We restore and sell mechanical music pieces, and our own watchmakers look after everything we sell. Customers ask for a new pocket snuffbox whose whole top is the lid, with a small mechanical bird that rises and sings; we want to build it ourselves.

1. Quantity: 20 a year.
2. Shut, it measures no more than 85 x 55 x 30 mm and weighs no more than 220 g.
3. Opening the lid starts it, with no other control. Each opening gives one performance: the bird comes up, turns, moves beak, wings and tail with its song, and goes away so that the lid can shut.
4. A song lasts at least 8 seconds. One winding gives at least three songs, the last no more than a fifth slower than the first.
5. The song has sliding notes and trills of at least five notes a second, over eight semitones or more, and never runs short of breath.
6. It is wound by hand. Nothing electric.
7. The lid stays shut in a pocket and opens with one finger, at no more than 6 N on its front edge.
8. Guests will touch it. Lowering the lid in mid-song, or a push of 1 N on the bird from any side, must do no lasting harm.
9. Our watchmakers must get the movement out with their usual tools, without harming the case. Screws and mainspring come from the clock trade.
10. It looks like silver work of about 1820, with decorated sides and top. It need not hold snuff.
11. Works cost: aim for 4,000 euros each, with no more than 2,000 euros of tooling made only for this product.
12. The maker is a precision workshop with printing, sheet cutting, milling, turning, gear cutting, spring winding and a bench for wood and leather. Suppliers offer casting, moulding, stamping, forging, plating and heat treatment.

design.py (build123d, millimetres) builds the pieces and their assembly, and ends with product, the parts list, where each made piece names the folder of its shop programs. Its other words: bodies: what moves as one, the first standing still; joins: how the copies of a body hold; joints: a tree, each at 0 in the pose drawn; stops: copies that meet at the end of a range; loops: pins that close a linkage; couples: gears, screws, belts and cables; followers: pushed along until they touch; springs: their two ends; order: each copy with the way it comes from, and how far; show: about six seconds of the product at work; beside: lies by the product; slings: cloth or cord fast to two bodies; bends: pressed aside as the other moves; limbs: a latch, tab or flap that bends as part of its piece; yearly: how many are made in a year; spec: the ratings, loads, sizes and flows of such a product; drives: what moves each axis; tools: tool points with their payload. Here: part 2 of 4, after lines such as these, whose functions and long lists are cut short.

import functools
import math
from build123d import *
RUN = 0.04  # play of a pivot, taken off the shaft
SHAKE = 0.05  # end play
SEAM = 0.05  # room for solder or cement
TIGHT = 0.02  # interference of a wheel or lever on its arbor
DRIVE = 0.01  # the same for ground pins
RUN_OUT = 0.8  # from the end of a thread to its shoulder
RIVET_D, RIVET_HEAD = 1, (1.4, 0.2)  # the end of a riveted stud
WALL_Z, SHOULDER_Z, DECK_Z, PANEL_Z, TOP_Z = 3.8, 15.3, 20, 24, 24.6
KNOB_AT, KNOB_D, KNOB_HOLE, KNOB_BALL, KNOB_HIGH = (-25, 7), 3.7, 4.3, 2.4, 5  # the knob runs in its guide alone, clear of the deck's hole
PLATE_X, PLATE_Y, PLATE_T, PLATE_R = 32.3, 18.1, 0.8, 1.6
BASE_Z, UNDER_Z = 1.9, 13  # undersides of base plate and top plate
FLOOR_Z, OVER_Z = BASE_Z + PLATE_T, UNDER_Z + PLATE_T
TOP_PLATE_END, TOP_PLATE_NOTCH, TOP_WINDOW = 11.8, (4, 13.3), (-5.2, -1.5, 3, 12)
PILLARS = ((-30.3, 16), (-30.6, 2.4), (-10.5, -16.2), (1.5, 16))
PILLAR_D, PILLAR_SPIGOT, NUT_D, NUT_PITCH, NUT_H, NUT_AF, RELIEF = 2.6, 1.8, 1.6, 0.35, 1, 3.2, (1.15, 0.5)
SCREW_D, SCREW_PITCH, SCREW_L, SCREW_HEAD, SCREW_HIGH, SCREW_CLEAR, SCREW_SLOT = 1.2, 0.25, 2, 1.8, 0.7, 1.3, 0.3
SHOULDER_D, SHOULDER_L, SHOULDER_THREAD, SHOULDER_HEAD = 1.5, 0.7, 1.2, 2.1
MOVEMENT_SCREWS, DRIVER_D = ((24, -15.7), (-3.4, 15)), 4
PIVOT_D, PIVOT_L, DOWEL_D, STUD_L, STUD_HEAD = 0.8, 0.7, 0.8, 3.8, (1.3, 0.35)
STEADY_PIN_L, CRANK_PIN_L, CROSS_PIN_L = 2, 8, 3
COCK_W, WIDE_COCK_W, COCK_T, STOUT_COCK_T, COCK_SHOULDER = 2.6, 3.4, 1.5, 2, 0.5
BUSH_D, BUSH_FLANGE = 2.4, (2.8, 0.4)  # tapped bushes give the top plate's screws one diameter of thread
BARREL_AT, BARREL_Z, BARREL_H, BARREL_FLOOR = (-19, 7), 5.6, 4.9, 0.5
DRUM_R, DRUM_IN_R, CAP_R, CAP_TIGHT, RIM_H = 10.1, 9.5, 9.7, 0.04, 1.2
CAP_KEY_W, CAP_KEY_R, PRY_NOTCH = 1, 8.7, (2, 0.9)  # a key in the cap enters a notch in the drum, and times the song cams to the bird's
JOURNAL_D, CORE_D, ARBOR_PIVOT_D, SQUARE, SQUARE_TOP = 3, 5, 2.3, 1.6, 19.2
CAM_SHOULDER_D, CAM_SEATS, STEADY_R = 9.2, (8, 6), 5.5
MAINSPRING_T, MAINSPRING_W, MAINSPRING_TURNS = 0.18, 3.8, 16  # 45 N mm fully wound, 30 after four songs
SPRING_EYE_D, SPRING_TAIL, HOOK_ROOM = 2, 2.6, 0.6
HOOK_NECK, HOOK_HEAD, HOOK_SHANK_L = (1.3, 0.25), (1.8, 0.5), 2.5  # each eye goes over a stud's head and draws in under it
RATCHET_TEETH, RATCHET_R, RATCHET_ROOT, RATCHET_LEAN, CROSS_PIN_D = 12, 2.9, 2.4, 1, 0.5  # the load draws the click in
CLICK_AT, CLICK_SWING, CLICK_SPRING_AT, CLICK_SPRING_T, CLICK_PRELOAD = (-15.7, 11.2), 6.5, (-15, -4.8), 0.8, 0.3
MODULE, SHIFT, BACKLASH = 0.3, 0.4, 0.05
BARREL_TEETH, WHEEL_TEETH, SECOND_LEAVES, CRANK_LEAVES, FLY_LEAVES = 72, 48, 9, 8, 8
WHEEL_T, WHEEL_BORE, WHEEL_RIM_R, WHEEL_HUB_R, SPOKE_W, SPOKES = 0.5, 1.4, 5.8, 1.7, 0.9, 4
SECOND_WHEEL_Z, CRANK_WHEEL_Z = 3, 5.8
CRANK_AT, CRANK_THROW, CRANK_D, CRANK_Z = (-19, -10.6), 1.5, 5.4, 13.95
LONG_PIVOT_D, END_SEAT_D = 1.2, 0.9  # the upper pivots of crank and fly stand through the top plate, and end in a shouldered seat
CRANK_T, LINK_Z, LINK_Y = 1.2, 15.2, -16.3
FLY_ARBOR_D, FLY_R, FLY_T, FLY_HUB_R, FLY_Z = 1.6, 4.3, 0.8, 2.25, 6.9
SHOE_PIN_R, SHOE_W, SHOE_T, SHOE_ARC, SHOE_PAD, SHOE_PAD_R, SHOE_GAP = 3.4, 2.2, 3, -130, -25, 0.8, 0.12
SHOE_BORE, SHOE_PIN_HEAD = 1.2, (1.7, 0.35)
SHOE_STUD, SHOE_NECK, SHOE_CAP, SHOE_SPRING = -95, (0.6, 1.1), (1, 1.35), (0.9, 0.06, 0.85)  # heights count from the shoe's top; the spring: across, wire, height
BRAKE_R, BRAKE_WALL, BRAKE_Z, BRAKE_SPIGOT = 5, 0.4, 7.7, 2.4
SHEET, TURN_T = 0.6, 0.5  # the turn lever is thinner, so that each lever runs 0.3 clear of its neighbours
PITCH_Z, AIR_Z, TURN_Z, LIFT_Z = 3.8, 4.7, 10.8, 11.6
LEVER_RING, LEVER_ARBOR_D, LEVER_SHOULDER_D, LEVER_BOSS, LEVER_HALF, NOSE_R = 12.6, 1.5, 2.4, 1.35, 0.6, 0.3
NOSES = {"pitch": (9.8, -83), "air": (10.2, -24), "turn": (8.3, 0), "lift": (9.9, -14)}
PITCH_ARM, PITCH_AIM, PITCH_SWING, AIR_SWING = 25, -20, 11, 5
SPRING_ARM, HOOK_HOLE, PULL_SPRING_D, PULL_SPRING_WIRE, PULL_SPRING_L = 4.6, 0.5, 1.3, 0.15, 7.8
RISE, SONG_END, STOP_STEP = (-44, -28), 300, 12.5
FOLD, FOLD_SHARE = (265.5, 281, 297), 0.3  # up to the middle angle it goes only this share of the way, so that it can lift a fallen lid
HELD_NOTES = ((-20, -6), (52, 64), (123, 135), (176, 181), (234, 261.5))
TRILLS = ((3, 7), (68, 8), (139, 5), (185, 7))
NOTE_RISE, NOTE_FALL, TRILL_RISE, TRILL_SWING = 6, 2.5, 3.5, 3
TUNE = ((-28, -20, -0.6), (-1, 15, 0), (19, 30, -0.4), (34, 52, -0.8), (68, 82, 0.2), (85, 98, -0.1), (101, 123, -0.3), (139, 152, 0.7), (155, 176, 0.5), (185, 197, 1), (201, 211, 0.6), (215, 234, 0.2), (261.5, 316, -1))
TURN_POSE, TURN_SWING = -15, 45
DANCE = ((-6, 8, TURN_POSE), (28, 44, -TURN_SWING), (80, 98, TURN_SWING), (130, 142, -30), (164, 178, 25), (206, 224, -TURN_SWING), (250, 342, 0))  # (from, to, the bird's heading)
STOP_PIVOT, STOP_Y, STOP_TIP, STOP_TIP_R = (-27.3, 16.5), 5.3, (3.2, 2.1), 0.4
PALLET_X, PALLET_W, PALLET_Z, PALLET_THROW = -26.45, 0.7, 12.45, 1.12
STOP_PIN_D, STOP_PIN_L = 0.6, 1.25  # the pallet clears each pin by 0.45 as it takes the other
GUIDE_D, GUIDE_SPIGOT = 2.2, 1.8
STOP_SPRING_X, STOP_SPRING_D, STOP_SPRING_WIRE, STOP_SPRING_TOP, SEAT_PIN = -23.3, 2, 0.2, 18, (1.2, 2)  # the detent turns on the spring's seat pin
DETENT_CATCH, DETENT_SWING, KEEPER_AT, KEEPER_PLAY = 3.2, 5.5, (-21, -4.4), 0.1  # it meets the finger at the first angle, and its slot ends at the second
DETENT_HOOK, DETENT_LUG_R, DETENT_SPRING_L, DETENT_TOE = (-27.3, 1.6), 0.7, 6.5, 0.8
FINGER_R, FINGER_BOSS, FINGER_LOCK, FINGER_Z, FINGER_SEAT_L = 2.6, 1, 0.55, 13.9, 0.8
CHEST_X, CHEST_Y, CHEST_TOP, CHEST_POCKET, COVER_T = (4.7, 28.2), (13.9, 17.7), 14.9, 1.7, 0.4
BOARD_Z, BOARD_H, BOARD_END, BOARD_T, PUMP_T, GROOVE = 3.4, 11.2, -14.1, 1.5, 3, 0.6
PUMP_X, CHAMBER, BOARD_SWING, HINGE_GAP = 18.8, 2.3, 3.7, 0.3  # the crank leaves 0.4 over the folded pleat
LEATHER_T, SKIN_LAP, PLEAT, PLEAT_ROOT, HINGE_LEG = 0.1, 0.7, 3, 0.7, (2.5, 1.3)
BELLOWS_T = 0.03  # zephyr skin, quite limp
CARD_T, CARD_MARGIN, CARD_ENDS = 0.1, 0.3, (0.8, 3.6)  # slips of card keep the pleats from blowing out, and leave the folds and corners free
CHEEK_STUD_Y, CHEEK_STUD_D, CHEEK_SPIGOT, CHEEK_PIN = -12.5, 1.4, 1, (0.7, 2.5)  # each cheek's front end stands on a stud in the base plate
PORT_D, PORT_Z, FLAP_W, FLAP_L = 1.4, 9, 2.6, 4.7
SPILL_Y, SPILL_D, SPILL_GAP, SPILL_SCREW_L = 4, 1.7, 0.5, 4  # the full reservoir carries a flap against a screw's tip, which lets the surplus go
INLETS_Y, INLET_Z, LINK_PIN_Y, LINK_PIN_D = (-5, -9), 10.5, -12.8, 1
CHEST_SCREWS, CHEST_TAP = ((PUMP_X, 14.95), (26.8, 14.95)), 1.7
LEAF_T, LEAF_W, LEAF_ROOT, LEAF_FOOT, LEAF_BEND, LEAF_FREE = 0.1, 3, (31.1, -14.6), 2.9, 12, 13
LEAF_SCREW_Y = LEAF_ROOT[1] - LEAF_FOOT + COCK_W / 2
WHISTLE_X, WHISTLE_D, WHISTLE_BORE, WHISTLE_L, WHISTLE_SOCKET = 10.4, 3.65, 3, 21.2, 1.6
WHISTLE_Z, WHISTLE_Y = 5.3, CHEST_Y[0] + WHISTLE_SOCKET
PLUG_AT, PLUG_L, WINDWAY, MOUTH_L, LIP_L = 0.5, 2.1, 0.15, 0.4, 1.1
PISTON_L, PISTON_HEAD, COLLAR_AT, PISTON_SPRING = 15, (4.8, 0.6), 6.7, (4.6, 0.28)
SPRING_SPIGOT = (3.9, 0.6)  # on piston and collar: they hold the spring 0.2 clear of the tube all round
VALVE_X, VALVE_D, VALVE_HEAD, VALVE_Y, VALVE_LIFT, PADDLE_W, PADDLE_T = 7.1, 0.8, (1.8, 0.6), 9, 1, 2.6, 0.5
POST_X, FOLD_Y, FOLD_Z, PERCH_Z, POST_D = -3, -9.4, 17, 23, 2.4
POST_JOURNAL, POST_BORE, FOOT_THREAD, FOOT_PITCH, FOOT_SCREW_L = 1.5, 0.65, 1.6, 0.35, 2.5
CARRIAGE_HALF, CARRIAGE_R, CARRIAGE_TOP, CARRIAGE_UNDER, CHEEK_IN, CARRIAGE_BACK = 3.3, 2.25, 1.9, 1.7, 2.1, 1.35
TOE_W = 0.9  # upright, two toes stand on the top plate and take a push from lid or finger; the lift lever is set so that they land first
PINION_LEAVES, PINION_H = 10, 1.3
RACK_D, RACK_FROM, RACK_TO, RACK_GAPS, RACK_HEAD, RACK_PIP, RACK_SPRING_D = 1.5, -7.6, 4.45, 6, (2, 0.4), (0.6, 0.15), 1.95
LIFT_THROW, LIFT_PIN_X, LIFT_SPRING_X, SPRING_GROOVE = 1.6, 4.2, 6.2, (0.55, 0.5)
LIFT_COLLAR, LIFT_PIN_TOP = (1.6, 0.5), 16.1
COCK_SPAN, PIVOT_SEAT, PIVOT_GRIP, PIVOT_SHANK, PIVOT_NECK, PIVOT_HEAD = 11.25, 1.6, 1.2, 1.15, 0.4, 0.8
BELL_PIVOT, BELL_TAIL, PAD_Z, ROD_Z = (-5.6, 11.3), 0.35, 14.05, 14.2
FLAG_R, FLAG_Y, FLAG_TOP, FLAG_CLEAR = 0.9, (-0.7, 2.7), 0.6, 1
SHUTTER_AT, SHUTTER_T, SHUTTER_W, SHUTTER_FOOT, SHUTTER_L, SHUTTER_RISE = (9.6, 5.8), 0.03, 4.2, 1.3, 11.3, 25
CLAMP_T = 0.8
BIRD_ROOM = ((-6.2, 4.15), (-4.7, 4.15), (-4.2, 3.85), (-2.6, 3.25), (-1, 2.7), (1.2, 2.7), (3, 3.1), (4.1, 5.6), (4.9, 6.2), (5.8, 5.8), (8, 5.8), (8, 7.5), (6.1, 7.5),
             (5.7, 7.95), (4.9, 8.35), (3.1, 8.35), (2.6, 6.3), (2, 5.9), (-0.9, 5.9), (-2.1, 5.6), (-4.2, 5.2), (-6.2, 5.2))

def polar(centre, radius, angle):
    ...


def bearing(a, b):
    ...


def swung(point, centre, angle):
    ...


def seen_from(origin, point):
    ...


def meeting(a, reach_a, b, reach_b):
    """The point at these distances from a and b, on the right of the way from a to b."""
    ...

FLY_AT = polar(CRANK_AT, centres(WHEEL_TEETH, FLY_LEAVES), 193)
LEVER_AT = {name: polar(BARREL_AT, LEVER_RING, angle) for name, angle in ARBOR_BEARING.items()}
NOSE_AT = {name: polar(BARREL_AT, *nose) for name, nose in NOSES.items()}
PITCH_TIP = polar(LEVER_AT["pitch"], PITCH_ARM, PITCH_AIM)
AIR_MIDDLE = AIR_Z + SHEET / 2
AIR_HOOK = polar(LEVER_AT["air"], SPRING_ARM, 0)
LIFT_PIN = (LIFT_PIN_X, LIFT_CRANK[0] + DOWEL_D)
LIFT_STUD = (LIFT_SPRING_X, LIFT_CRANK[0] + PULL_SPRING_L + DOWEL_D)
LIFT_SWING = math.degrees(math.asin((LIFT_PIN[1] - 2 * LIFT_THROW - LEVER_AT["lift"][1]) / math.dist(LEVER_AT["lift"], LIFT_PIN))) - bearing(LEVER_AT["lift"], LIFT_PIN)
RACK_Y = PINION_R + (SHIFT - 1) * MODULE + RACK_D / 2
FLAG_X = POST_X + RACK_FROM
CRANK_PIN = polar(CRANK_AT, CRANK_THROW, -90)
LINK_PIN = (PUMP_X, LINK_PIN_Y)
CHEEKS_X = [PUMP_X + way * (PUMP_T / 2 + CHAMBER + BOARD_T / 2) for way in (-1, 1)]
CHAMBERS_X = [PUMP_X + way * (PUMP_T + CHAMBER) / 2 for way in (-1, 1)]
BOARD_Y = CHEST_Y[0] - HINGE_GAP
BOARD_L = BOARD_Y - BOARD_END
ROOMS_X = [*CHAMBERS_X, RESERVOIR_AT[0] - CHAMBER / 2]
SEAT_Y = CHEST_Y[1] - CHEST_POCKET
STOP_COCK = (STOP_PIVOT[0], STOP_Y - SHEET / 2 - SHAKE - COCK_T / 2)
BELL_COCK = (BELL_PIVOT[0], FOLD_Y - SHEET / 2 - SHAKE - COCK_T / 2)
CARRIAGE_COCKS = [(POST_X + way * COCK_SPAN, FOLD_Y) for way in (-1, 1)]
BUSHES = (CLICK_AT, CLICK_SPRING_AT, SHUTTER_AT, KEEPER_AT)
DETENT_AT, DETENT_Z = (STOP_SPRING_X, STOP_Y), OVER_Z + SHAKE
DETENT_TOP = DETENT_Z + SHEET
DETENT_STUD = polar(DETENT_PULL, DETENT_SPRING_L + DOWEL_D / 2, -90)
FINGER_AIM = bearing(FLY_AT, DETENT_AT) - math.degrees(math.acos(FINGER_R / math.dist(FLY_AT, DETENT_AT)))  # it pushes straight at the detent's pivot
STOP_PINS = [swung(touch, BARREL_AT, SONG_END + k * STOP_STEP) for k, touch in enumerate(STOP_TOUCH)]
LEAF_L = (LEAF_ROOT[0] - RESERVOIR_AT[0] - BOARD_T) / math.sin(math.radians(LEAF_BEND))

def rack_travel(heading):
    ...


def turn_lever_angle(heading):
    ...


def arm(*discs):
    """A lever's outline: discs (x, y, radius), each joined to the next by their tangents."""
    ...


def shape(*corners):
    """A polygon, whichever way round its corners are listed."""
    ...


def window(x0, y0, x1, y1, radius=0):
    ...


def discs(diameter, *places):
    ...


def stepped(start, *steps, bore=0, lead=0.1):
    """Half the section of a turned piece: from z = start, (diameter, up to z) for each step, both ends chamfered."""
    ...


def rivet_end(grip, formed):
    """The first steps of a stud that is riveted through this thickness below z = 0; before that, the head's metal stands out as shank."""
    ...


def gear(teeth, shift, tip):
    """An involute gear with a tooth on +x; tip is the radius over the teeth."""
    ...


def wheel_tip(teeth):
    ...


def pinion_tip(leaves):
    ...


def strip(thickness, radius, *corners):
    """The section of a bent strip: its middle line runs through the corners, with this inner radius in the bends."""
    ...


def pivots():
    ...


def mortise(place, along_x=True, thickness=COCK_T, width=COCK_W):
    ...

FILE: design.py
def make_top_plate():
    rack, half = rack_travel(-TURN_SWING) + 0.25, SHEET / 2 + SHAKE
    with BuildPart() as plate:
        with BuildSketch():
            add(window(-PLATE_X, -PLATE_Y, TOP_PLATE_END, PLATE_Y, PLATE_R))
            add([window(*TOP_PLATE_NOTCH, PLATE_X, PLATE_X, 1), window(*TOP_WINDOW, 2), discs(DRIVER_D + 0.2, MOVEMENT_SCREWS[1])], mode=Mode.SUBTRACT)
            add([discs(PIVOT_D, *pivots()), discs(LONG_PIVOT_D, CRANK_AT), discs(ARBOR_PIVOT_D, BARREL_AT), discs(NUT_D + SEAM, *PILLARS)], mode=Mode.SUBTRACT)
            add([discs(GUIDE_SPIGOT + SEAM, KNOB_AT), discs(DOWEL_D + SEAM, LIFT_STUD, DETENT_STUD), discs(SEAT_PIN[0] - DRIVE, DETENT_AT)], mode=Mode.SUBTRACT)
            add([discs(BRAKE_SPIGOT + SEAM, FLY_AT), discs(BUSH_D + SEAM, *BUSHES)], mode=Mode.SUBTRACT)
            add([mortise(BELL_COCK), *(mortise(cock, False, STOUT_COCK_T, WIDE_COCK_W) for cock in CARRIAGE_COCKS)], mode=Mode.SUBTRACT)
            # Slots for the anchor, the bell crank's pad, the turn lever's flag and the lift lever's pin
            add(window(STOP_PIVOT[0] - 1.3, STOP_Y - half - 0.15, PALLET_X + 0.65, STOP_Y + half + 0.6, 0.5), mode=Mode.SUBTRACT)
            add(window(BELL_PIVOT[0] + 0.4, FOLD_Y - half, POST_X + 1.4, FOLD_Y + 2 * half), mode=Mode.SUBTRACT)
            add(window(FLAG_X - TURN_T - rack, FOLD_Y + FLAG_Y[0] - 0.4, FLAG_X + rack + 0.1, FOLD_Y + FLAG_Y[1] + 0.4, 0.3), mode=Mode.SUBTRACT)
            add(arm((*LIFT_PIN, DOWEL_D), (*swung(LIFT_PIN, LEVER_AT["lift"], LIFT_SWING), DOWEL_D)), mode=Mode.SUBTRACT)
        extrude(amount=PLATE_T)
    return plate.part


PILLAR_TOP = OVER_Z - FLOOR_Z + NUT_H + 0.1


def make_pillar():
    span = UNDER_Z - FLOOR_Z
    with BuildPart() as pillar:
        revolve(stepped(-PLATE_T + SHAKE, (PILLAR_SPIGOT, 0), (PILLAR_D, span), (NUT_D, span + RUN_OUT - RELIEF[1]), (RELIEF[0], span + RUN_OUT), (NUT_D, PILLAR_TOP)), Axis.Z)
    return pillar.part


def cock(height, hole, width=COCK_W, plate=PLATE_T):
    """A flat upright, its hole this high above the plate, with a tenon that is soldered in."""
    half, tenon = width / 2, width / 2 - COCK_SHOULDER
    with BuildSketch() as outline:
        Circle(half)
        add([window(-half, -height, half, 0), window(-tenon, SHAKE - height - plate, tenon, -height)])
        Circle(hole / 2, mode=Mode.SUBTRACT)
    return outline.sketch


def make_stop_cock():
    with BuildPart() as upright:
        extrude(cock(STOP_PIVOT[1] - DETENT_TOP, SCREW_D, plate=SHEET), COCK_T)
    return upright.part


def make_bell_cock():
    with BuildPart() as upright:
        extrude(cock(UNDER_Z - BELL_PIVOT[1], SCREW_D), COCK_T)
    return upright.part


def make_carriage_cock():
    with BuildPart() as upright:
        extrude(cock(FOLD_Z - OVER_Z, PIVOT_SEAT, WIDE_COCK_W), STOUT_COCK_T)
    return upright.part


def make_spring_lug():
    with BuildPart() as upright:
        extrude(cock(PORT_Z - FLOOR_Z, SCREW_D), STOUT_COCK_T)
    return upright.part


def make_screw_bush():
    with BuildPart() as bush:
        revolve(stepped(-BUSH_FLANGE[1], (BUSH_FLANGE[0], 0), (BUSH_D, PLATE_T), bore=SCREW_D), Axis.Z)
    return bush.part


# ---------------------------------------------------------------- barrel and winding

CORE_Z = (BARREL_FLOOR + SHAKE, BARREL_H - BARREL_FLOOR - SHAKE)
HOOK_Z = BARREL_H / 2


def keyway():
    return arm((0, CAP_KEY_R, (CAP_KEY_W + SEAM) / 2), (0, DRUM_R + 1, (CAP_KEY_W + SEAM) / 2))


def pry_notch():
    return window(-PRY_NOTCH[0] / 2, -DRUM_R - 1.5, PRY_NOTCH[0] / 2, 1.5 - DRUM_IN_R)


def make_barrel():
    top = lambda z: z - BARREL_Z
    with BuildPart() as barrel:
        steps = ((2 * DRUM_R, BARREL_H), (CAM_SHOULDER_D, top(TURN_Z)), (CAM_SEATS[0] - RUN, top(LIFT_Z)), (CAM_SEATS[1] - RUN, top(UNDER_Z) - 0.15))
        revolve(stepped(0, *steps, bore=JOURNAL_D), Axis.Z)
        extrude(Plane.XY.offset(BARREL_H - RIM_H) * gear(BARREL_TEETH, -SHIFT, wheel_tip(BARREL_TEETH)), RIM_H)
        revolve(stepped(0, (2 * CAP_R, BARREL_FLOOR), (2 * DRUM_IN_R, BARREL_H - BARREL_FLOOR), lead=0), Axis.Z, mode=Mode.SUBTRACT)
        extrude(discs(JOURNAL_D, (0, 0)), 2 * BARREL_H, mode=Mode.SUBTRACT)
        extrude(discs(DOWEL_D - DRIVE, (STEADY_R, 0)), 2 * BARREL_H, mode=Mode.SUBTRACT)
        extrude(Plane.YZ * discs(RIVET_D, (0, HOOK_Z)), 2 * DRUM_R, mode=Mode.SUBTRACT)
        extrude(keyway(), BARREL_FLOOR, mode=Mode.SUBTRACT)
        extrude(pry_notch(), PRY_NOTCH[1], mode=Mode.SUBTRACT)
    return barrel.part


def make_barrel_cap():
    under = lambda z: z - BARREL_Z
    with BuildPart() as cap:
        steps = ((CAM_SEATS[1] - RUN, under(PITCH_Z + SHEET)), (CAM_SEATS[0] - RUN, under(AIR_Z + SHEET)), (CAM_SHOULDER_D, 0), (2 * CAP_R + CAP_TIGHT, BARREL_FLOOR))
        revolve(stepped(under(FLOOR_Z) + 0.15, *steps, bore=JOURNAL_D), Axis.Z)
        extrude(discs(DOWEL_D - DRIVE, (STEADY_R, 0)), BARREL_FLOOR, mode=Mode.SUBTRACT)
        extrude(keyway(), BARREL_FLOOR, mode=Mode.SUBTRACT)
    return cap.part


def make_cap_key():
    with BuildPart() as key:
        with BuildSketch():
            Circle(CAP_KEY_W / 2)
            add(window(-CAP_KEY_W / 2, 0, CAP_KEY_W / 2, DRUM_R - CAP_KEY_R))
        extrude(amount=BARREL_FLOOR)
    return key.part


def make_barrel_hook(formed=True):
    with BuildPart() as hook:
        revolve(stepped(*rivet_end(DRUM_R - DRUM_IN_R, formed), HOOK_NECK, HOOK_HEAD), Axis.Z)
    return hook.part


def make_arbor_hook():
    """Its shank bears the pull in the arbor's cross hole; soft solder, which leaves the temper alone, only keeps it in."""
    with BuildPart() as hook:
        revolve(stepped(-HOOK_SHANK_L, (RIVET_D - RUN, 0), HOOK_NECK, HOOK_HEAD), Axis.Z)
    return hook.part


CROSS_PIN_Z = OVER_Z + SHAKE + SHEET + CROSS_PIN_D / 2


def make_barrel_arbor():
    up = lambda z: z - BARREL_Z
    pivot, journal = ARBOR_PIVOT_D - RUN, JOURNAL_D - RUN
    with BuildPart() as arbor:
        steps = ((pivot, up(FLOOR_Z + SHAKE)), (journal, CORE_Z[0]), (CORE_D, CORE_Z[1]), (journal, up(UNDER_Z - SHAKE)), (pivot, up(SQUARE_TOP)))
        revolve(stepped(up(FLOOR_Z - PIVOT_L), *steps), Axis.Z)
        with BuildSketch(Plane.XY.offset(up(OVER_Z + SHAKE))):
            Circle(CORE_D)
            Rectangle(SQUARE, SQUARE, mode=Mode.SUBTRACT)
        extrude(amount=DECK_Z, mode=Mode.SUBTRACT)
        extrude(Plane.YZ * discs(RIVET_D, (0, HOOK_Z)), CORE_D, both=True, mode=Mode.SUBTRACT)
        extrude(Plane.XZ * discs(CROSS_PIN_D + SEAM, (0, up(CROSS_PIN_Z))), CORE_D, both=True, mode=Mode.SUBTRACT)
    return arbor.part


def make_mainspring():
    """Half wound, with an eye near each end. The end coils lie on the arbor and the barrel's wall, and the next ones pass over the hooks."""
    half, draw = MAINSPRING_T / 2, (SPRING_EYE_D - HOOK_NECK[0]) / 2
    first, last, count = CORE_D / 2 + half, DRUM_IN_R - half, 2 * MAINSPRING_TURNS - 3
    radii = [first, *(first + HOOK_ROOM + (last - first - 2 * HOOK_ROOM) * k / count for k in range(count + 1)), last]
    start, end = -math.degrees(SPRING_TAIL / first), math.degrees(SPRING_TAIL / last)
    half_turns = [((0, (-1) ** k * (a - b) / 2), (a + b) / 2, 90 + 180 * k, 180) for k, (a, b) in enumerate(zip(radii, radii[1:]))]
    with BuildPart() as spring:
        with BuildSketch(Plane.XY.offset(HOOK_Z - MAINSPRING_W / 2)):
            with BuildLine():
                for centre, radius, angle, sweep in [((0, 0), first, start, 90 - start), *half_turns, ((0, 0), last, -90, 90 + end)]:
                    for side in (-1, 1):
                        CenterArc(centre, radius + side * half, angle, sweep)
                for radius, angle in ((first, start), (last, end)):
                    Line(polar((0, 0), radius - half, angle), polar((0, 0), radius + half, angle))
            make_face()
        extrude(amount=MAINSPRING_W)
        for radius, y in ((first, draw), (last, -draw)):
            extrude(Plane.YZ.offset(radius + 2 * half) * discs(SPRING_EYE_D, (y, HOOK_Z)), -HOOK_ROOM - half, mode=Mode.SUBTRACT)
    return spring.part


def make_ratchet():
    with BuildPart() as ratchet:
        with BuildSketch():
            Polygon(*(polar((0, 0), radius, 360 * k / RATCHET_TEETH - lean) for k in range(RATCHET_TEETH) for radius, lean in ((RATCHET_R, RATCHET_LEAN), (RATCHET_ROOT, 0))), align=None)
            Rectangle(SQUARE + SEAM, SQUARE + SEAM, mode=Mode.SUBTRACT)
        extrude(amount=SHEET)
    return ratchet.part


CLICK_BACK = BARREL_AT[0] + 3.9


def make_click():
    at = lambda x, y: seen_from(CLICK_AT, (BARREL_AT[0] + x, BARREL_AT[1] + y))
    back = CLICK_BACK - BARREL_AT[0]
    with BuildPart() as click:
        with BuildSketch():
            Circle(1.2)
            add(shape(at(RATCHET_ROOT + 0.01, 0.02), at(3.3, -0.07), at(back, 0.6), at(back, 4), at(2.7, 4), at(2.8, 1.5)))
            Circle((SHOULDER_D + SEAM) / 2, mode=Mode.SUBTRACT)
        extrude(amount=SHEET)
    return click.part


CLICK_TOUCH = (CLICK_BACK, BARREL_AT[1] + 1.2)


def make_click_spring():
    """Relaxed: its tip lies inside the click by the preload."""
    toe = 0.25
    tip = seen_from(CLICK_SPRING_AT, (CLICK_TOUCH[0] + toe - CLICK_PRELOAD, CLICK_TOUCH[1]))
    with BuildPart() as spring:
        with BuildSketch():
            add([arm((0, 0, 1.3), (0, 1.8, 0.3)), arm((0, 1.8, 0.15), (0.45, tip[1] - 1.2, 0.13), (*tip, toe))])
            Circle(SCREW_CLEAR / 2, mode=Mode.SUBTRACT)
        extrude(amount=CLICK_SPRING_T)
    return spring.part


# ---------------------------------------------------------------- cams and their levers


def cam(lever, bore, dwells):
    """A cam's outline. dwells: (from, to, the lever's angle), with from and to in degrees of the barrel, which turns clockwise."""
    spots = []
    for start, end, angle in dwells:
        nose = swung(NOSE_AT[lever], LEVER_AT[lever], angle)
        spots.append((math.dist(BARREL_AT, nose) - NOSE_R, bearing(BARREL_AT, nose) + start, bearing(BARREL_AT, nose) + end))
    at = lambda radius, angle: polar((0, 0), radius, angle)
    with BuildSketch() as outline:
        with BuildLine():
            for (radius, start, end), (onward, begin, _) in zip(spots, spots[1:] + [(spots[0][0], spots[0][1] + 360, 0)]):
                if end > start:
                    ThreePointArc(at(radius, start), at(radius, (start + end) / 2), at(radius, end))
                if begin - end > 12:
                    ThreePointArc(at(radius, end), at((radius + onward) / 2, (end + begin) / 2), at(onward, begin))
                else:
                    Line(at(radius, end), at(onward, begin))
        make_face()
        add([discs(bore, (0, 0)), discs(DOWEL_D, (STEADY_R, 0))], mode=Mode.SUBTRACT)
    return outline.sketch


def make_pitch_cam():
    with BuildPart() as wheel:
        extrude(cam("pitch", CAM_SEATS[1], [(start, end, share * PITCH_SWING) for start, end, share in TUNE]), SHEET)
    return wheel.part


def song():
    """The air lever's dwells: each note, and the rest that follows it."""
    pips = [start + TRILL_RISE + k * (TRILL_RISE + NOTE_FALL) for start, count in TRILLS for k in range(count)]
    notes = sorted([*((start, end, AIR_SWING, NOTE_RISE) for start, end in HELD_NOTES), *((at, at, TRILL_SWING, TRILL_RISE) for at in pips)])
    opens = [start - rise for start, _, _, rise in notes]
    return [dwell for (start, end, swing, _), onward in zip(notes, opens[1:] + [opens[0] + 360]) for dwell in ((start, end, swing), (end + NOTE_FALL, onward, 0))]


def make_air_cam():
    with BuildPart() as wheel:
        extrude(cam("air", CAM_SEATS[0], song()), SHEET)
    return wheel.part


def make_turn_cam():
    with BuildPart() as wheel:
        extrude(cam("turn", CAM_SEATS[0], [(start, end, turn_lever_angle(heading)) for start, end, heading in DANCE]), SHEET)
    return wheel.part


def make_lift_cam():
    start, knee, end = FOLD
    with BuildPart() as wheel:
        extrude(cam("lift", CAM_SEATS[1], [(RISE[1], start, 0), (knee, knee, FOLD_SHARE * LIFT_SWING), (end, RISE[0] + 360, LIFT_SWING)]), SHEET)
        extrude(discs(STOP_PIN_D - DRIVE, *(seen_from(BARREL_AT, pin) for pin in STOP_PINS)), SHEET, mode=Mode.SUBTRACT)
    return wheel.part


def make_stop_pin():
    with BuildPart() as pin:
        extrude(discs(STOP_PIN_D, (0, 0)), STOP_PIN_L)
    return pin.part


def make_spring_stud():
    with BuildPart() as stud:
        revolve(stepped(0, (DOWEL_D, STUD_L), (STUD_HEAD[0], STUD_L + STUD_HEAD[1])), Axis.Z)
    return stud.part


def make_lift_pin(formed=True):
    with BuildPart() as pin:
        revolve(stepped(*rivet_end(SHEET, formed), LIFT_COLLAR, (DOWEL_D, LIFT_PIN_TOP - LIFT_Z - SHEET)), Axis.Z)
    return pin.part


SPAN = UNDER_Z - FLOOR_Z - SHAKE  # heights on an arbor count from the base plate
OUTER_SHOULDERS = (PITCH_Z + SHEET - FLOOR_Z, LIFT_Z - FLOOR_Z)
INNER_SHOULDERS = (AIR_Z + SHEET - FLOOR_Z, TURN_Z - FLOOR_Z)


def arbor_ends(low, high):
    """(radius, z) along each end of a lever's arbor: the pivot, a lead-in, and the seat up to its shoulder."""
    pivot, seat = (PIVOT_D - RUN) / 2, (LEVER_ARBOR_D + TIGHT) / 2
    return ([(pivot, -PIVOT_L), (pivot, SHAKE), (seat - 0.1, SHAKE), (seat, SHAKE + 0.4), (seat, low)],
            [(seat, high), (seat, SPAN - 0.4), (seat - 0.1, SPAN), (pivot, SPAN), (pivot, SPAN + SHAKE + PIVOT_L)])


def arbor_section(low, high):
    lower, upper = arbor_ends(low, high)
    return Plane.XZ * shape((0, lower[0][1]), *lower, (LEVER_SHOULDER_D / 2, low), (LEVER_SHOULDER_D / 2, high), *upper, (0, upper[-1][1]))


def make_lever_arbor():
    """The pitch lever is pressed against its lower shoulder, or the lift lever against the upper."""
    with BuildPart() as arbor:
        revolve(arbor_section(*OUTER_SHOULDERS), Axis.Z)
    return arbor.part


def make_inner_arbor():
    """The same for the air lever and the turn lever, which lie next to the barrel."""
    with BuildPart() as arbor:
        revolve(arbor_section(*INNER_SHOULDERS), Axis.Z)
    return arbor.part


def lever(name, *arms):
    """A lever about its arbor; each arm is a run of discs (place, radius) in the movement's plan."""
    with BuildSketch() as outline:
        Circle(LEVER_BOSS)
        for run in arms:
            add(arm(*((*seen_from(LEVER_AT[name], place), radius) for place, radius in run)))
        Circle(LEVER_ARBOR_D / 2, mode=Mode.SUBTRACT)
    return outline.sketch


def elbow(name, radius):
    return polar(BARREL_AT, radius, NOSES[name][1])


def make_pitch_lever():
    at = LEVER_AT["pitch"]
    nose = [(at, 0.8), (elbow("pitch", 12.3), 0.5), (NOSE_AT["pitch"], NOSE_R)]
    reach = [(at, 0.9), (polar(at, PITCH_ARM - 2.2, PITCH_AIM - 3.5), LEVER_HALF + 0.05), (PITCH_TIP, LEVER_HALF)]
    with BuildPart() as piece:
        extrude(lever("pitch", nose, reach), SHEET)
    return piece.part


def make_air_lever():
    at = LEVER_AT["air"]
    valve = [(at, 0.9), (AIR_HOOK, LEVER_HALF + 0.1), ((VALVE_X, at[1]), LEVER_HALF)]
    front = [(at, 0.9), (elbow("air", 13.9), 0.75), ((BELL_PIVOT[0] - BELL_TAIL - 0.5, FOLD_Y + 1.4), 0.5), ((BELL_PIVOT[0] - BELL_TAIL - 0.5, FOLD_Y - 0.5), 0.5)]
    nose = [(elbow("air", 13.9), 0.65), (NOSE_AT["air"], NOSE_R)]
    with BuildPart() as piece:
        extrude(lever("air", valve, front, nose), SHEET)
        extrude(discs(HOOK_HOLE, seen_from(at, AIR_HOOK)), SHEET, mode=Mode.SUBTRACT)
    return piece.part


def make_lift_lever():
    at = LEVER_AT["lift"]
    with BuildPart() as piece:
        extrude(lever("lift", [(at, 0.8), (elbow("lift", 12.2), 0.55), (NOSE_AT["lift"], NOSE_R)], [(at, 0.9), (LIFT_PIN, 1.1)]), SHEET)
        extrude(discs(RIVET_D, seen_from(at, LIFT_PIN)), SHEET, mode=Mode.SUBTRACT)
    return piece.part


FLAG_AT = seen_from(LEVER_AT["turn"], (FLAG_X, FOLD_Y))


def turn_lever_flat():
    """The part of the turn lever that stays level; it winds between the arbors of the air and lift levers."""
    knee = elbow("turn", 10.1)
    run = [(LEVER_AT["turn"], 0.9), (knee, LEVER_HALF), ((-6.4, 1.2), LEVER_HALF), ((-6.4, -2.6), LEVER_HALF), ((FLAG_X + FLAG_R + LEVER_HALF + 0.1, FOLD_Y + FLAG_Y[1] - 0.4), LEVER_HALF)]
    x, y = FLAG_AT
    with BuildSketch() as outline:
        add([lever("turn", run, [(knee, LEVER_HALF), (NOSE_AT["turn"], NOSE_R)]), window(x + FLAG_R, y + FLAG_Y[0], x + FLAG_R + 2 * LEVER_HALF, y + FLAG_Y[1])])
    return outline.sketch


def flag_outline():
    """The upright flag, (y, z) from the fold axis: it meets the rack's end in every position of the carriage."""
    low = TURN_Z + TURN_T + FLAG_R - FOLD_Z
    return shape((FLAG_Y[0], low), (FLAG_Y[1], low), (FLAG_Y[1], FLAG_TOP), (FLAG_CLEAR, FLAG_TOP), (FLAG_CLEAR, -0.4), (0.4, -FLAG_CLEAR), (FLAG_Y[0], -FLAG_CLEAR))


def make_turn_lever():
    x, y = FLAG_AT
    with BuildPart() as piece:
        extrude(turn_lever_flat(), TURN_T)
        bend = strip(TURN_T, FLAG_R, (x + FLAG_R + 0.3, TURN_T / 2), (x - TURN_T / 2, TURN_T / 2), (x - TURN_T / 2, TURN_T + FLAG_R + 0.3))
        extrude(Plane.XZ.offset(-y - FLAG_Y[1]) * bend, FLAG_Y[1] - FLAG_Y[0], dir=(0, -1, 0))
        extrude(Pos(x - TURN_T, y, FOLD_Z - TURN_Z) * (Plane.YZ * flag_outline()), TURN_T)
    return piece.part


def make_stop_lever():
    pallet, foot = seen_from(STOP_PIVOT, (PALLET_X, PALLET_Z))
    spring, seat = seen_from(STOP_PIVOT, (STOP_SPRING_X, STOP_SPRING_TOP))
    with BuildPart() as piece:
        with BuildSketch():
            Circle(1.1)
            add([arm((0.1, -0.3, 0.8), (pallet, foot + 1.5, PALLET_W / 2 + 0.05)), window(pallet - PALLET_W / 2, foot, pallet + PALLET_W / 2, foot + 1.5)])
            add(arm((0, 0, 0.7), (1.4, 1.15, 0.45), (2.3, 1.75, 0.35), (*STOP_TIP, STOP_TIP_R)))
            add([window(spring - 1.2, seat, spring + 1.1, seat + 0.5), window(spring - 0.55, seat - 0.6, spring + 0.55, seat)])  # the spring's seat
            Circle((SHOULDER_D + SEAM) / 2, mode=Mode.SUBTRACT)
        extrude(amount=SHEET)
    return piece.part


def make_detent():
    """A head that carries the anchor's cock and backs its leg, a slot for the keeper screw, and a slender tail that cushions the finger's blow."""
    (x, y), half = DETENT_AT, SHEET / 2 + SHAKE
    resting = lambda out, along: swung(polar(polar(FLY_AT, FINGER_R - FINGER_LOCK + out, FINGER_AIM), along, FINGER_AIM + 90), DETENT_AT, DETENT_CATCH)
    slack = math.degrees(KEEPER_PLAY / math.dist(DETENT_AT, KEEPER_AT))
    slot = [swung(KEEPER_AT, DETENT_AT, angle) for angle in (slack, DETENT_SWING - slack)]
    with BuildSketch() as outline:
        add(window(STOP_COCK[0] - 1.7, STOP_COCK[1] - 1.6, x - 0.8, y + half + 0.7, 0.5))
        add(arm((*DETENT_HOOK, DETENT_LUG_R), (DETENT_HOOK[0], STOP_COCK[1] - 0.6, 1.5)))
        add(arm((x, y, 1.2), (x, y - 2.2, 1.1), (*slot[0], 0.7), (*resting(DETENT_TOE / 2, DETENT_TOE), 0.25)))
        add([arm(*((*end, 1.5) for end in slot)), shape(resting(0, 0), resting(DETENT_TOE, 0), resting(DETENT_TOE, DETENT_TOE), resting(0, DETENT_TOE))])
        # Room for the knob's guide and the pillar's nut
        add([arm(*((*swung(KNOB_AT, DETENT_AT, angle), GUIDE_D / 2 + 0.15) for angle in (0, DETENT_SWING))), discs(NUT_AF + 1.1, PILLARS[1])], mode=Mode.SUBTRACT)
        add([mortise(STOP_COCK), window(STOP_PIVOT[0] - 1, y - half, PALLET_X + 1, y + half), window(PALLET_X + 0.2, y, PALLET_X + 1, y + 2)], mode=Mode.SUBTRACT)
        add([discs(SEAT_PIN[0] + SEAM, DETENT_AT), discs(HOOK_HOLE, DETENT_HOOK), arm(*((*end, SHOULDER_D / 2 + KEEPER_PLAY) for end in slot))], mode=Mode.SUBTRACT)
    with BuildPart() as detent:
        extrude(Pos(-x, -y) * outline.sketch, SHEET)
    return detent.part


def make_bell_crank():
    pad, top = seen_from(BELL_PIVOT, (POST_X, PAD_Z))
    tail = AIR_MIDDLE - BELL_PIVOT[1]
    with BuildPart() as piece:
        with BuildSketch():
            Circle(1.1)
            add([arm((0, 0, 0.8), (0, tail + 0.8, 0.2), (0, tail, BELL_TAIL)), arm((0, 0, 0.8), (pad + 0.2, 0.5, 0.6)), window(pad - 0.5, 0.3, pad + 1, top, 0.2)])
            Circle((SHOULDER_D + SEAM) / 2, mode=Mode.SUBTRACT)
        extrude(amount=SHEET)
    return piece.part


# ---------------------------------------------------------------- train


def make_wheel():
    with BuildPart() as wheel:
        with BuildSketch():
            add(gear(WHEEL_TEETH, -SHIFT, wheel_tip(WHEEL_TEETH)))
            Circle(WHEEL_RIM_R, mode=Mode.SUBTRACT)
            Circle(WHEEL_HUB_R)
            with PolarLocations(WHEEL_RIM_R / 2, SPOKES):
                Rectangle(WHEEL_RIM_R + 0.2, SPOKE_W)
            Circle(WHEEL_BORE / 2, mode=Mode.SUBTRACT)
        extrude(amount=WHEEL_T)
    return wheel.part


SECOND_PINION = (BARREL_Z + BARREL_H - RIM_H - 0.2 - FLOOR_Z, BARREL_Z + BARREL_H + 0.1 - FLOOR_Z)
CRANK_PINION = (SHAKE, SECOND_WHEEL_Z + WHEEL_T + 0.4 - FLOOR_Z)
FLY_PINION = (CRANK_WHEEL_Z - 0.3 - FLOOR_Z, FLY_Z - FLOOR_Z)  # the fly is pressed down onto the leaves
ARBOR_D = 1.6


def make_second_pinion():
    with BuildPart() as arbor:
        revolve(stepped(-PIVOT_L, (PIVOT_D - RUN, SHAKE), (WHEEL_BORE + TIGHT, SECOND_WHEEL_Z + WHEEL_T - FLOOR_Z), (ARBOR_D, SPAN), (PIVOT_D - RUN, SPAN + SHAKE + PIVOT_L)), Axis.Z)
        extrude(Plane.XY.offset(SECOND_PINION[0]) * gear(SECOND_LEAVES, SHIFT, pinion_tip(SECOND_LEAVES)), SECOND_PINION[1] - SECOND_PINION[0])
    return arbor.part

def make_crank_pinion():
    with BuildPart() as arbor:
        revolve(stepped(-PIVOT_L, (PIVOT_D - RUN, SHAKE), (ARBOR_D, CRANK_WHEEL_Z - FLOOR_Z), (WHEEL_BORE + TIGHT, SPAN), (LONG_PIVOT_D - RUN, CRANK_Z - FLOOR_Z),
                        (END_SEAT_D + DRIVE, LINK_Z - 0.1 - FLOOR_Z)), Axis.Z)
        extrude(Plane.XY.offset(CRANK_PINION[0]) * gear(CRANK_LEAVES, SHIFT, pinion_tip(CRANK_LEAVES)), CRANK_PINION[1] - CRANK_PINION[0])
    return arbor.part


def make_fly_pinion():
    with BuildPart() as arbor:
        revolve(stepped(-PIVOT_L, (PIVOT_D - RUN, SHAKE), (FLY_ARBOR_D + DRIVE, SPAN - BRAKE_WALL), (LONG_PIVOT_D - RUN, FINGER_Z - FLOOR_Z),
                        (END_SEAT_D + DRIVE, FINGER_Z + FINGER_SEAT_L - FLOOR_Z)), Axis.Z)
        extrude(Plane.XY.offset(FLY_PINION[0]) * gear(FLY_LEAVES, SHIFT, pinion_tip(FLY_LEAVES)), FLY_PINION[1] - FLY_PINION[0])
    return arbor.part


SHOE_PINS = [(way * SHOE_PIN_R, 0) for way in (1, -1)]
SHOE_STUD_AT = polar((0, 0), SHOE_PIN_R, SHOE_STUD)
SHOE_PAD_AT = polar((0, 0), BRAKE_R - SHOE_GAP - SHOE_PAD_R, SHOE_PAD)
SHOE_RUBS_AT = meeting((0, 0), BRAKE_R - SHOE_PAD_R, SHOE_PINS[0], math.dist(SHOE_PINS[0], SHOE_PAD_AT))
SHOE_SWING = (-math.degrees((SHOE_PIN_R - SHOE_W / 2 - FLY_HUB_R) / SHOE_PIN_R), bearing(SHOE_PINS[0], SHOE_RUBS_AT) - bearing(SHOE_PINS[0], SHOE_PAD_AT))


def make_fly():
    with BuildPart() as fly:
        revolve(stepped(0, (2 * FLY_R, FLY_T), (2 * FLY_HUB_R, FLY_T + SHOE_T), bore=FLY_ARBOR_D), Axis.Z)
        extrude(discs(DOWEL_D + SEAM, *SHOE_PINS), FLY_T, mode=Mode.SUBTRACT)
    return fly.part


def make_fly_shoe():
    with BuildPart() as shoe:
        with BuildSketch():
            SlotArc(CenterArc((-SHOE_PIN_R, 0), SHOE_PIN_R, 0, SHOE_ARC, mode=Mode.PRIVATE), SHOE_W)
            add(discs(2 * SHOE_PAD_R, seen_from(SHOE_PINS[0], SHOE_PAD_AT)))
            Circle(SHOE_BORE / 2, mode=Mode.SUBTRACT)
            add(discs(SHOE_NECK[0] + SEAM, seen_from(SHOE_PINS[0], SHOE_STUD_AT)), mode=Mode.SUBTRACT)
        extrude(amount=SHOE_T)
    return shoe.part


def make_shoe_pin():
    """One shoe turns on it, and the other shoe's spring hangs in its neck."""
    top = SHOE_T + SHAKE
    with BuildPart() as pin:
        revolve(stepped(SHAKE - FLY_T, (DOWEL_D, 0), (SHOE_BORE - RUN, top + SHAKE), *((diameter, top + z) for diameter, z in (SHOE_PIN_HEAD, SHOE_NECK, SHOE_CAP))), Axis.Z)
    return pin.part


def make_shoe_stud():
    with BuildPart() as stud:
        revolve(stepped(-SHOE_T / 2, (SHOE_NECK[0], 0), (SHOE_CAP[0], SHOE_PIN_HEAD[1]), SHOE_NECK, SHOE_CAP), Axis.Z)
    return stud.part


def make_fly_finger():
    """It is pressed on last, turned so that it takes the detent's tail with the full lock."""
    with BuildPart() as finger:
        with BuildSketch():
            Circle(FINGER_BOSS)
            add(shape((0, 0), (FINGER_R, 0), polar((0, 0), FINGER_R, -12), (0, -FINGER_BOSS)))
            Circle(END_SEAT_D / 2, mode=Mode.SUBTRACT)
        extrude(amount=SHEET)
    return finger.part


def make_brake_drum():
    """It hangs under the top plate and has the fly's upper pivot hole, so that it runs true."""
    with BuildPart() as drum:
        revolve(stepped(BRAKE_Z - UNDER_Z, (2 * (BRAKE_R + BRAKE_WALL), 0), (BRAKE_SPIGOT, PLATE_T - SHAKE), bore=LONG_PIVOT_D), Axis.Z)
        extrude(Plane.XY.offset(-BRAKE_WALL) * discs(2 * BRAKE_R, (0, 0)), BRAKE_Z - UNDER_Z, mode=Mode.SUBTRACT)
    return drum.part


def make_crank():
    with BuildPart() as crank:
        extrude(discs(CRANK_D, (0, 0)), CRANK_T)
        extrude(discs(END_SEAT_D, (0, 0)), CRANK_T, mode=Mode.SUBTRACT)
        extrude(discs(SCREW_D, (CRANK_THROW, 0)), CRANK_T, mode=Mode.SUBTRACT)
    return crank.part


def make_link():
    far, y = seen_from(CRANK_PIN, LINK_PIN), LINK_Y - CRANK_PIN[1]
    with BuildPart() as link:
        with BuildSketch():
            add([arm((0, 0, 0.9), (1, y + 0.9, 0.7), (3, y, 0.7), (far[0] - 6, y + 0.6, 0.7), (*far, 0.8)), discs(2.7, (0, 0), far)])
            add(discs(SHOULDER_D + SEAM, (0, 0), far), mode=Mode.SUBTRACT)
        extrude(amount=SHEET)
    return link.part


def make_link_pin():
    head = LINK_Z + SHEET + SHAKE - BOARD_Z - BOARD_H
    with BuildPart() as pin:
        revolve(stepped(-2.5, (LINK_PIN_D - SEAM, 0), (SHOULDER_D, head), (SHOULDER_HEAD, head + 0.4)), Axis.Z)
    return pin.part


# ---------------------------------------------------------------- bellows

CHEST_AT = (PUMP_X, CHEST_Y[0], FLOOR_Z)


def on_chest(x, z):
    return x - PUMP_X, z - FLOOR_Z


def chest_face():
    return window(*on_chest(CHEST_X[0], FLOOR_Z), *on_chest(CHEST_X[1], CHEST_TOP))


def make_wind_chest():
    """Both pump chambers blow into its pocket through flaps; the reservoir is open to it, and the paddle shuts it off from the whistle."""
    deep, low = CHEST_Y[1] - CHEST_Y[0], WHISTLE_Z - PADDLE_W / 2 - 0.15
    with BuildPart() as chest:
        extrude(Plane.XZ * chest_face(), -deep)
        with BuildSketch(Plane.XZ.offset(-deep)):
            add(window(*on_chest(CHAMBERS_X[0] - 1.6, low), *on_chest(CHEST_X[1] - 1.4, CHEST_TOP - 1.2), 1.1))
            add(window(*on_chest(VALVE_X - PADDLE_W / 2 - 0.2, low), *on_chest(PUMP_X, 2 * WHISTLE_Z - low), 1.1))
        extrude(amount=CHEST_POCKET, mode=Mode.SUBTRACT)
        with BuildSketch(Plane.XZ):
            add(discs(PORT_D, on_chest(WHISTLE_X, WHISTLE_Z), *(on_chest(x, PORT_Z) for x in ROOMS_X)))
            add(discs(VALVE_D + SEAM, on_chest(VALVE_X, WHISTLE_Z)))
        extrude(amount=-deep, mode=Mode.SUBTRACT)
        extrude(Plane.XZ * discs(WHISTLE_D + SEAM, on_chest(WHISTLE_X, WHISTLE_Z)), -WHISTLE_SOCKET, mode=Mode.SUBTRACT)
        for x in CHEEKS_X:
            half = (BOARD_T + SEAM) / 2
            extrude(Plane.XZ * window(*on_chest(x - half, 0), *on_chest(x + half, DECK_Z)), -GROOVE, mode=Mode.SUBTRACT)
        extrude(discs(SCREW_D, *(seen_from(CHEST_AT, screw) for screw in CHEST_SCREWS)), CHEST_TAP, mode=Mode.SUBTRACT)
    return chest.part


def make_chest_cover():
    with BuildPart() as cover:
        extrude(chest_face(), COVER_T)
    return cover.part


def make_cheek():
    """It stands on its stud while the glue in the chest's groove sets."""
    with BuildPart() as board:
        extrude(window(-HINGE_GAP - GROOVE, 0, BOARD_L, BOARD_H), BOARD_T)
        extrude(Plane.XZ * discs(CHEEK_PIN[0] + SEAM, (BOARD_Y - CHEEK_STUD_Y, BOARD_T / 2)), -CHEEK_PIN[1] - 0.3, mode=Mode.SUBTRACT)
    return board.part


def make_cheek_stud():
    seat = BOARD_Z - BELLOWS_T - FLOOR_Z
    with BuildPart() as stud:
        revolve(stepped(SHAKE - PLATE_T, (CHEEK_SPIGOT, 0), (CHEEK_STUD_D, seat), (CHEEK_PIN[0], seat + CHEEK_PIN[1])), Axis.Z)
    return stud.part


def make_pump_board():
    """Air comes down two holes from its top edge, and out under a flap on each side."""
    with BuildPart() as board:
        extrude(window(0, 0, BOARD_L, BOARD_H), PUMP_T)
        top = Plane((0, BOARD_H, PUMP_T / 2), x_dir=(1, 0, 0), z_dir=(0, -1, 0))
        extrude(top * discs(LINK_PIN_D, (BOARD_Y - LINK_PIN_Y, 0)), 3, mode=Mode.SUBTRACT)
        for y, way in zip(INLETS_Y, (1, -1)):
            extrude(top * discs(PORT_D, (BOARD_Y - y, 0)), BOARD_Z + BOARD_H - INLET_Z + PORT_D / 2, mode=Mode.SUBTRACT)
            extrude(Plane.XY.offset(PUMP_T / 2) * discs(PORT_D - 0.2, (BOARD_Y - y, INLET_Z - BOARD_Z)), way * PUMP_T, mode=Mode.SUBTRACT)
    return board.part


def make_reservoir_board():
    with BuildPart() as board:
        extrude(window(0, 0, BOARD_L, BOARD_H), BOARD_T)
        extrude(discs(SPILL_D, (BOARD_Y - SPILL_Y, PORT_Z - BOARD_Z)), BOARD_T, mode=Mode.SUBTRACT)
    return board.part


def flap_outline():
    """About its port; the far end is glued down."""
    with BuildSketch() as outline:
        add(window(-FLAP_W / 2, -FLAP_W / 2, FLAP_W / 2, FLAP_L - FLAP_W / 2, 0.5))
    return outline.sketch


def make_flap():
    with BuildPart() as flap:
        extrude(flap_outline(), LEATHER_T)
    return flap.part


HINGE_PATH = ((HINGE_LEG[1], HINGE_GAP - LEATHER_T / 2), (-LEATHER_T / 2, HINGE_GAP - LEATHER_T / 2), (-LEATHER_T / 2, -HINGE_LEG[0]))


def make_board_hinge():
    """Leather, from skin to skin: it lies along the chest behind the board, then forward on the board's face, and seals that chamber."""
    with BuildPart() as hinge:
        extrude(strip(LEATHER_T, LEATHER_T, *HINGE_PATH), BOARD_H, dir=(0, 0, 1))
    return hinge.part


SKIN_CUTS = sorted((way * x, pleat) for way in (-1, 1) for x, pleat in ((CHAMBER / 2 + SKIN_LAP, 0), (CHAMBER / 2 - LEATHER_T, 0), (PLEAT_ROOT / 2, PLEAT)))
PLEAT_FLANK, PLEAT_SLOPE = math.dist(*SKIN_CUTS[1:3]), bearing(*SKIN_CUTS[1:3])


def board_edges(x, pleat, beyond=0):
    """The outline of a board at x, drawn in by the pleat and then out by beyond."""
    half = BOARD_H / 2 - pleat + beyond
    return Plane.YZ.offset(x) * window(pleat - beyond - BOARD_L, -half, HINGE_GAP, half)


def make_bellows_skin():
    """It runs round the top, front and bottom edges of two boards, with one pleat between them; a web at each end of the pleat is cemented to the chest."""
    mitre = BELLOWS_T * math.tan(math.radians(PLEAT_SLOPE / 2))
    with BuildPart() as skin:
        loft([board_edges(x + way * mitre, pleat, BELLOWS_T) for (x, pleat), way in zip(SKIN_CUTS, (0, 1, 1, -1, -1, 0))], ruled=True)
        extrude(Plane.XZ.offset(-HINGE_GAP) * window(SKIN_CUTS[0][0], -BOARD_H / 2, SKIN_CUTS[-1][0], BOARD_H / 2), BELLOWS_T)
        loft([board_edges(x, pleat) for x, pleat in SKIN_CUTS], ruled=True, mode=Mode.SUBTRACT)
    return skin.part


def make_stiffener():
    """A slip of card for one flank of a long pleat; x runs down the flank."""
    rows = ((CARD_MARGIN, BOARD_L / 2 - CARD_ENDS[0]), (PLEAT_FLANK - CARD_MARGIN, BOARD_L / 2 - CARD_ENDS[1]))
    with BuildPart() as slip:
        extrude(shape(*rows, *((x, -y) for x, y in rows[::-1])), CARD_T)
    return slip.part


LEAF_PATH = ((LEAF_T / 2, -LEAF_FOOT), (LEAF_T / 2, 0), polar((LEAF_T / 2, 0), LEAF_L, 90 + LEAF_BEND))


def make_reservoir_spring():
    with BuildPart() as leaf:
        extrude(strip(LEAF_T, 1, *LEAF_PATH), LEAF_W / 2, both=True)
        extrude(Plane.YZ * discs(SCREW_CLEAR, (LEAF_SCREW_Y - LEAF_ROOT[1], 0)), 1, both=True, mode=Mode.SUBTRACT)
    return leaf.part


# ---------------------------------------------------------------- whistle and song valve

MOUTH_Z = PLUG_AT + PLUG_L
MOUTH_Y = WHISTLE_BORE / 2 - WINDWAY


def make_whistle():
    seat = COLLAR_AT + PISTON_HEAD[1]
    with BuildPart() as tube:
        revolve(stepped(0, (WHISTLE_D, COLLAR_AT), (PISTON_HEAD[0], seat), (SPRING_SPIGOT[0], seat + SPRING_SPIGOT[1]), (WHISTLE_D, WHISTLE_L), bore=WHISTLE_BORE), Axis.Z)
        mouth = shape((MOUTH_Y, MOUTH_Z), (MOUTH_Y, MOUTH_Z + MOUTH_L), (WHISTLE_D / 2, MOUTH_Z + MOUTH_L + LIP_L), (WHISTLE_D, MOUTH_Z + MOUTH_L + LIP_L), (WHISTLE_D, MOUTH_Z))
        extrude(Plane.YZ * mouth, WHISTLE_D, both=True, mode=Mode.SUBTRACT)
    return tube.part


def make_whistle_plug():
    with BuildPart() as plug:
        revolve(stepped(0, (WHISTLE_BORE - RUN, PLUG_L), lead=0), Axis.Z)
        extrude(window(-WHISTLE_D, MOUTH_Y, WHISTLE_D, WHISTLE_D), PLUG_L, mode=Mode.SUBTRACT)  # the windway
    return plug.part


def make_piston():
    with BuildPart() as piston:
        revolve(stepped(0, PISTON_HEAD, (SPRING_SPIGOT[0], PISTON_HEAD[1] + SPRING_SPIGOT[1]), (WHISTLE_BORE - RUN, PISTON_L)), Axis.Z)
    return piston.part


def make_valve_rod():
    with BuildPart() as rod:
        revolve(stepped(0, VALVE_HEAD, (VALVE_D, SEAT_Y + PADDLE_T - VALVE_Y)), Axis.Z)
    return rod.part


def make_valve_paddle():
    with BuildPart() as paddle:
        with BuildSketch():
            add(arm((0, 0, PADDLE_W / 2), (WHISTLE_X - VALVE_X, 0, PADDLE_W / 2)))
            Circle((VALVE_D + SEAM) / 2, mode=Mode.SUBTRACT)
        extrude(amount=PADDLE_T)
    return paddle.part


# ---------------------------------------------------------------- carriage


def carriage_section():
    with BuildSketch() as section:
        Circle(CARRIAGE_R)
        add(window(-CARRIAGE_R, -CARRIAGE_UNDER, CARRIAGE_R, CARRIAGE_TOP), mode=Mode.INTERSECT)
        add(arm((1, 0, 1.6), (RACK_Y - 0.05, 0, 1.15), (LIFT_THROW, -LIFT_THROW, 0.8), (0.5, -0.7, 1)))
        add(shape((0, 0), (-CARRIAGE_R, 0), (-CARRIAGE_R, OVER_Z - FOLD_Z), (TOE_W - CARRIAGE_R, OVER_Z - FOLD_Z), (0, -1)))
    return section.sketch


def make_carriage():
    with BuildPart() as block:
        extrude(Plane.YZ * carriage_section(), CARRIAGE_HALF, both=True)
        with BuildSketch(Plane.YZ):
            add([window(-POST_D, -PINION_H / 2 - SHAKE, 2 * POST_D, PINION_H / 2 + SHAKE), window(CARRIAGE_BACK, -POST_D - 1, 2 * POST_D, POST_D), window(-POST_D, -POST_D - 1, POST_D, -CARRIAGE_UNDER)])
        extrude(amount=CHEEK_IN, both=True, mode=Mode.SUBTRACT)
        for hole in (discs(PIVOT_D, (0, 0)), discs(RACK_D + SEAM, (RACK_Y, 0)), discs(DOWEL_D + SEAM, (LIFT_THROW, -LIFT_THROW))):
            extrude(Plane.YZ * hole, CARRIAGE_HALF, both=True, mode=Mode.SUBTRACT)
        extrude(discs(POST_JOURNAL, (0, 0)), POST_D, both=True, mode=Mode.SUBTRACT)
    return block.part


CARRIAGE_PIN_X = POST_X + CHEEK_IN + SHAKE


def make_carriage_pin():
    groove = LIFT_SPRING_X - CARRIAGE_PIN_X + SPRING_GROOVE[1] / 2
    with BuildPart() as pin:
        revolve(stepped(0, (DOWEL_D, groove - SPRING_GROOVE[1]), (SPRING_GROOVE[0], groove), (DOWEL_D, CRANK_PIN_L)), Axis.Z)
    return pin.part


PIVOT_REACH = COCK_SPAN + STOUT_COCK_T / 2 - CARRIAGE_HALF - SHAKE


def make_carriage_pivot():
    """It is pressed into its cock until the carriage has its end play; hand levers go under the head and draw it."""
    with BuildPart() as pivot:
        revolve(stepped(-PIVOT_REACH - 1, (PIVOT_D - RUN, -PIVOT_REACH), (PIVOT_SHANK, -STOUT_COCK_T), (PIVOT_SEAT + DRIVE, PIVOT_GRIP - STOUT_COCK_T), (PIVOT_SHANK, PIVOT_NECK), (COCK_W, PIVOT_HEAD)), Axis.Z)
    return pivot.part


RACK_PITCH = math.pi * MODULE
RACK_LINE = RACK_D / 2 - MODULE


def make_rack():
    neck = RACK_FROM + RACK_PIP[1]
    half = lambda x: RACK_PITCH / 4 + BACKLASH / 2 + (x - RACK_LINE) * math.tan(math.radians(20))
    with BuildPart() as rack:
        revolve(stepped(RACK_FROM, (RACK_PIP[0], neck), (RACK_HEAD[0], neck + RACK_HEAD[1]), (RACK_D, RACK_TO)), Axis.Z)
        with BuildSketch(Plane.XZ):
            with GridLocations(0, RACK_PITCH, 1, RACK_GAPS):
                root = RACK_LINE - 1.25 * MODULE
                add(shape((root, -half(root)), (RACK_D / 2, -half(RACK_D / 2)), (RACK_D / 2, half(RACK_D / 2)), (root, half(root))))
        extrude(amount=RACK_D, both=True, mode=Mode.SUBTRACT)
    return rack.part


def make_post_pinion():
    with BuildPart() as pinion:
        extrude(gear(PINION_LEAVES, SHIFT, pinion_tip(PINION_LEAVES)), PINION_H / 2, both=True)
        extrude(discs(POST_JOURNAL - RUN - TIGHT, (0, 0)), PINION_H, both=True, mode=Mode.SUBTRACT)
    return pinion.part


POST_TOP = PERCH_Z - FOLD_Z
POST_TAP = FOOT_SCREW_L + 0.6


def make_post():
    with BuildPart() as post:
        revolve(stepped(-CARRIAGE_UNDER, (POST_JOURNAL - RUN, CARRIAGE_TOP + SHAKE), (POST_D, POST_TOP), bore=POST_BORE, lead=0.05), Axis.Z)
        extrude(Plane.XY.offset(POST_TOP) * discs(FOOT_THREAD, (0, 0)), -POST_TAP, mode=Mode.SUBTRACT)
        extrude(Plane.XY.offset(POST_TOP) * discs(FOOT_THREAD + SEAM, (0, 0)), -RUN_OUT, mode=Mode.SUBTRACT)
    return post.part


SHUTTER_PATH = ((SHUTTER_FOOT, SHUTTER_T / 2), (-SHUTTER_FOOT, SHUTTER_T / 2), polar((-SHUTTER_FOOT, SHUTTER_T / 2), SHUTTER_L, 180 - SHUTTER_RISE))
SHUTTER_SLANT = 1.8


def make_shutter():
    """A gilt leaf that rises into the opening behind the bird; the bird lays it flat again."""
    end, half = SHUTTER_PATH[2][0], SHUTTER_W / 2
    with BuildPart() as leaf:
        extrude(Plane.XZ * strip(SHUTTER_T, 1, *SHUTTER_PATH), half, both=True)
        extrude(shape((end - 1, -half), (end, -half), (end + SHUTTER_SLANT, half), (end - 1, half)), SHUTTER_L, mode=Mode.SUBTRACT)
        extrude(discs(SCREW_CLEAR, (0, 0)), 1, mode=Mode.SUBTRACT)
    return leaf.part


def make_shutter_clamp():
    with BuildPart() as clamp:
        extrude(window(0.25 - SHUTTER_FOOT, -SHUTTER_W / 2, SHUTTER_FOOT, SHUTTER_W / 2, 0.3), CLAMP_T)
        extrude(discs(SCREW_CLEAR, (0, 0)), CLAMP_T, mode=Mode.SUBTRACT)
    return clamp.part


# ---------------------------------------------------------------- bird


def rib(back, belly, half_width):
    """An elliptic section of the bird, square to its middle plane."""
    middle, chord = (Vector(back) + Vector(belly)) / 2, Vector(back) - Vector(belly)
    with BuildSketch(Plane(middle, x_dir=(0, 0, -1), z_dir=(chord.Y, -chord.X, 0))) as section:
        with BuildLine():
            Spline(*((half_width * math.cos(k * math.pi / 6), chord.length / 2 * math.sin(k * math.pi / 6)) for k in range(12)), periodic=True)
        make_face()
    return section.sketch


def bird_room():
    with BuildSketch() as room:
        add(shape(*BIRD_ROOM))
        fillet(room.vertices(), 0.5)
    return room.sketch
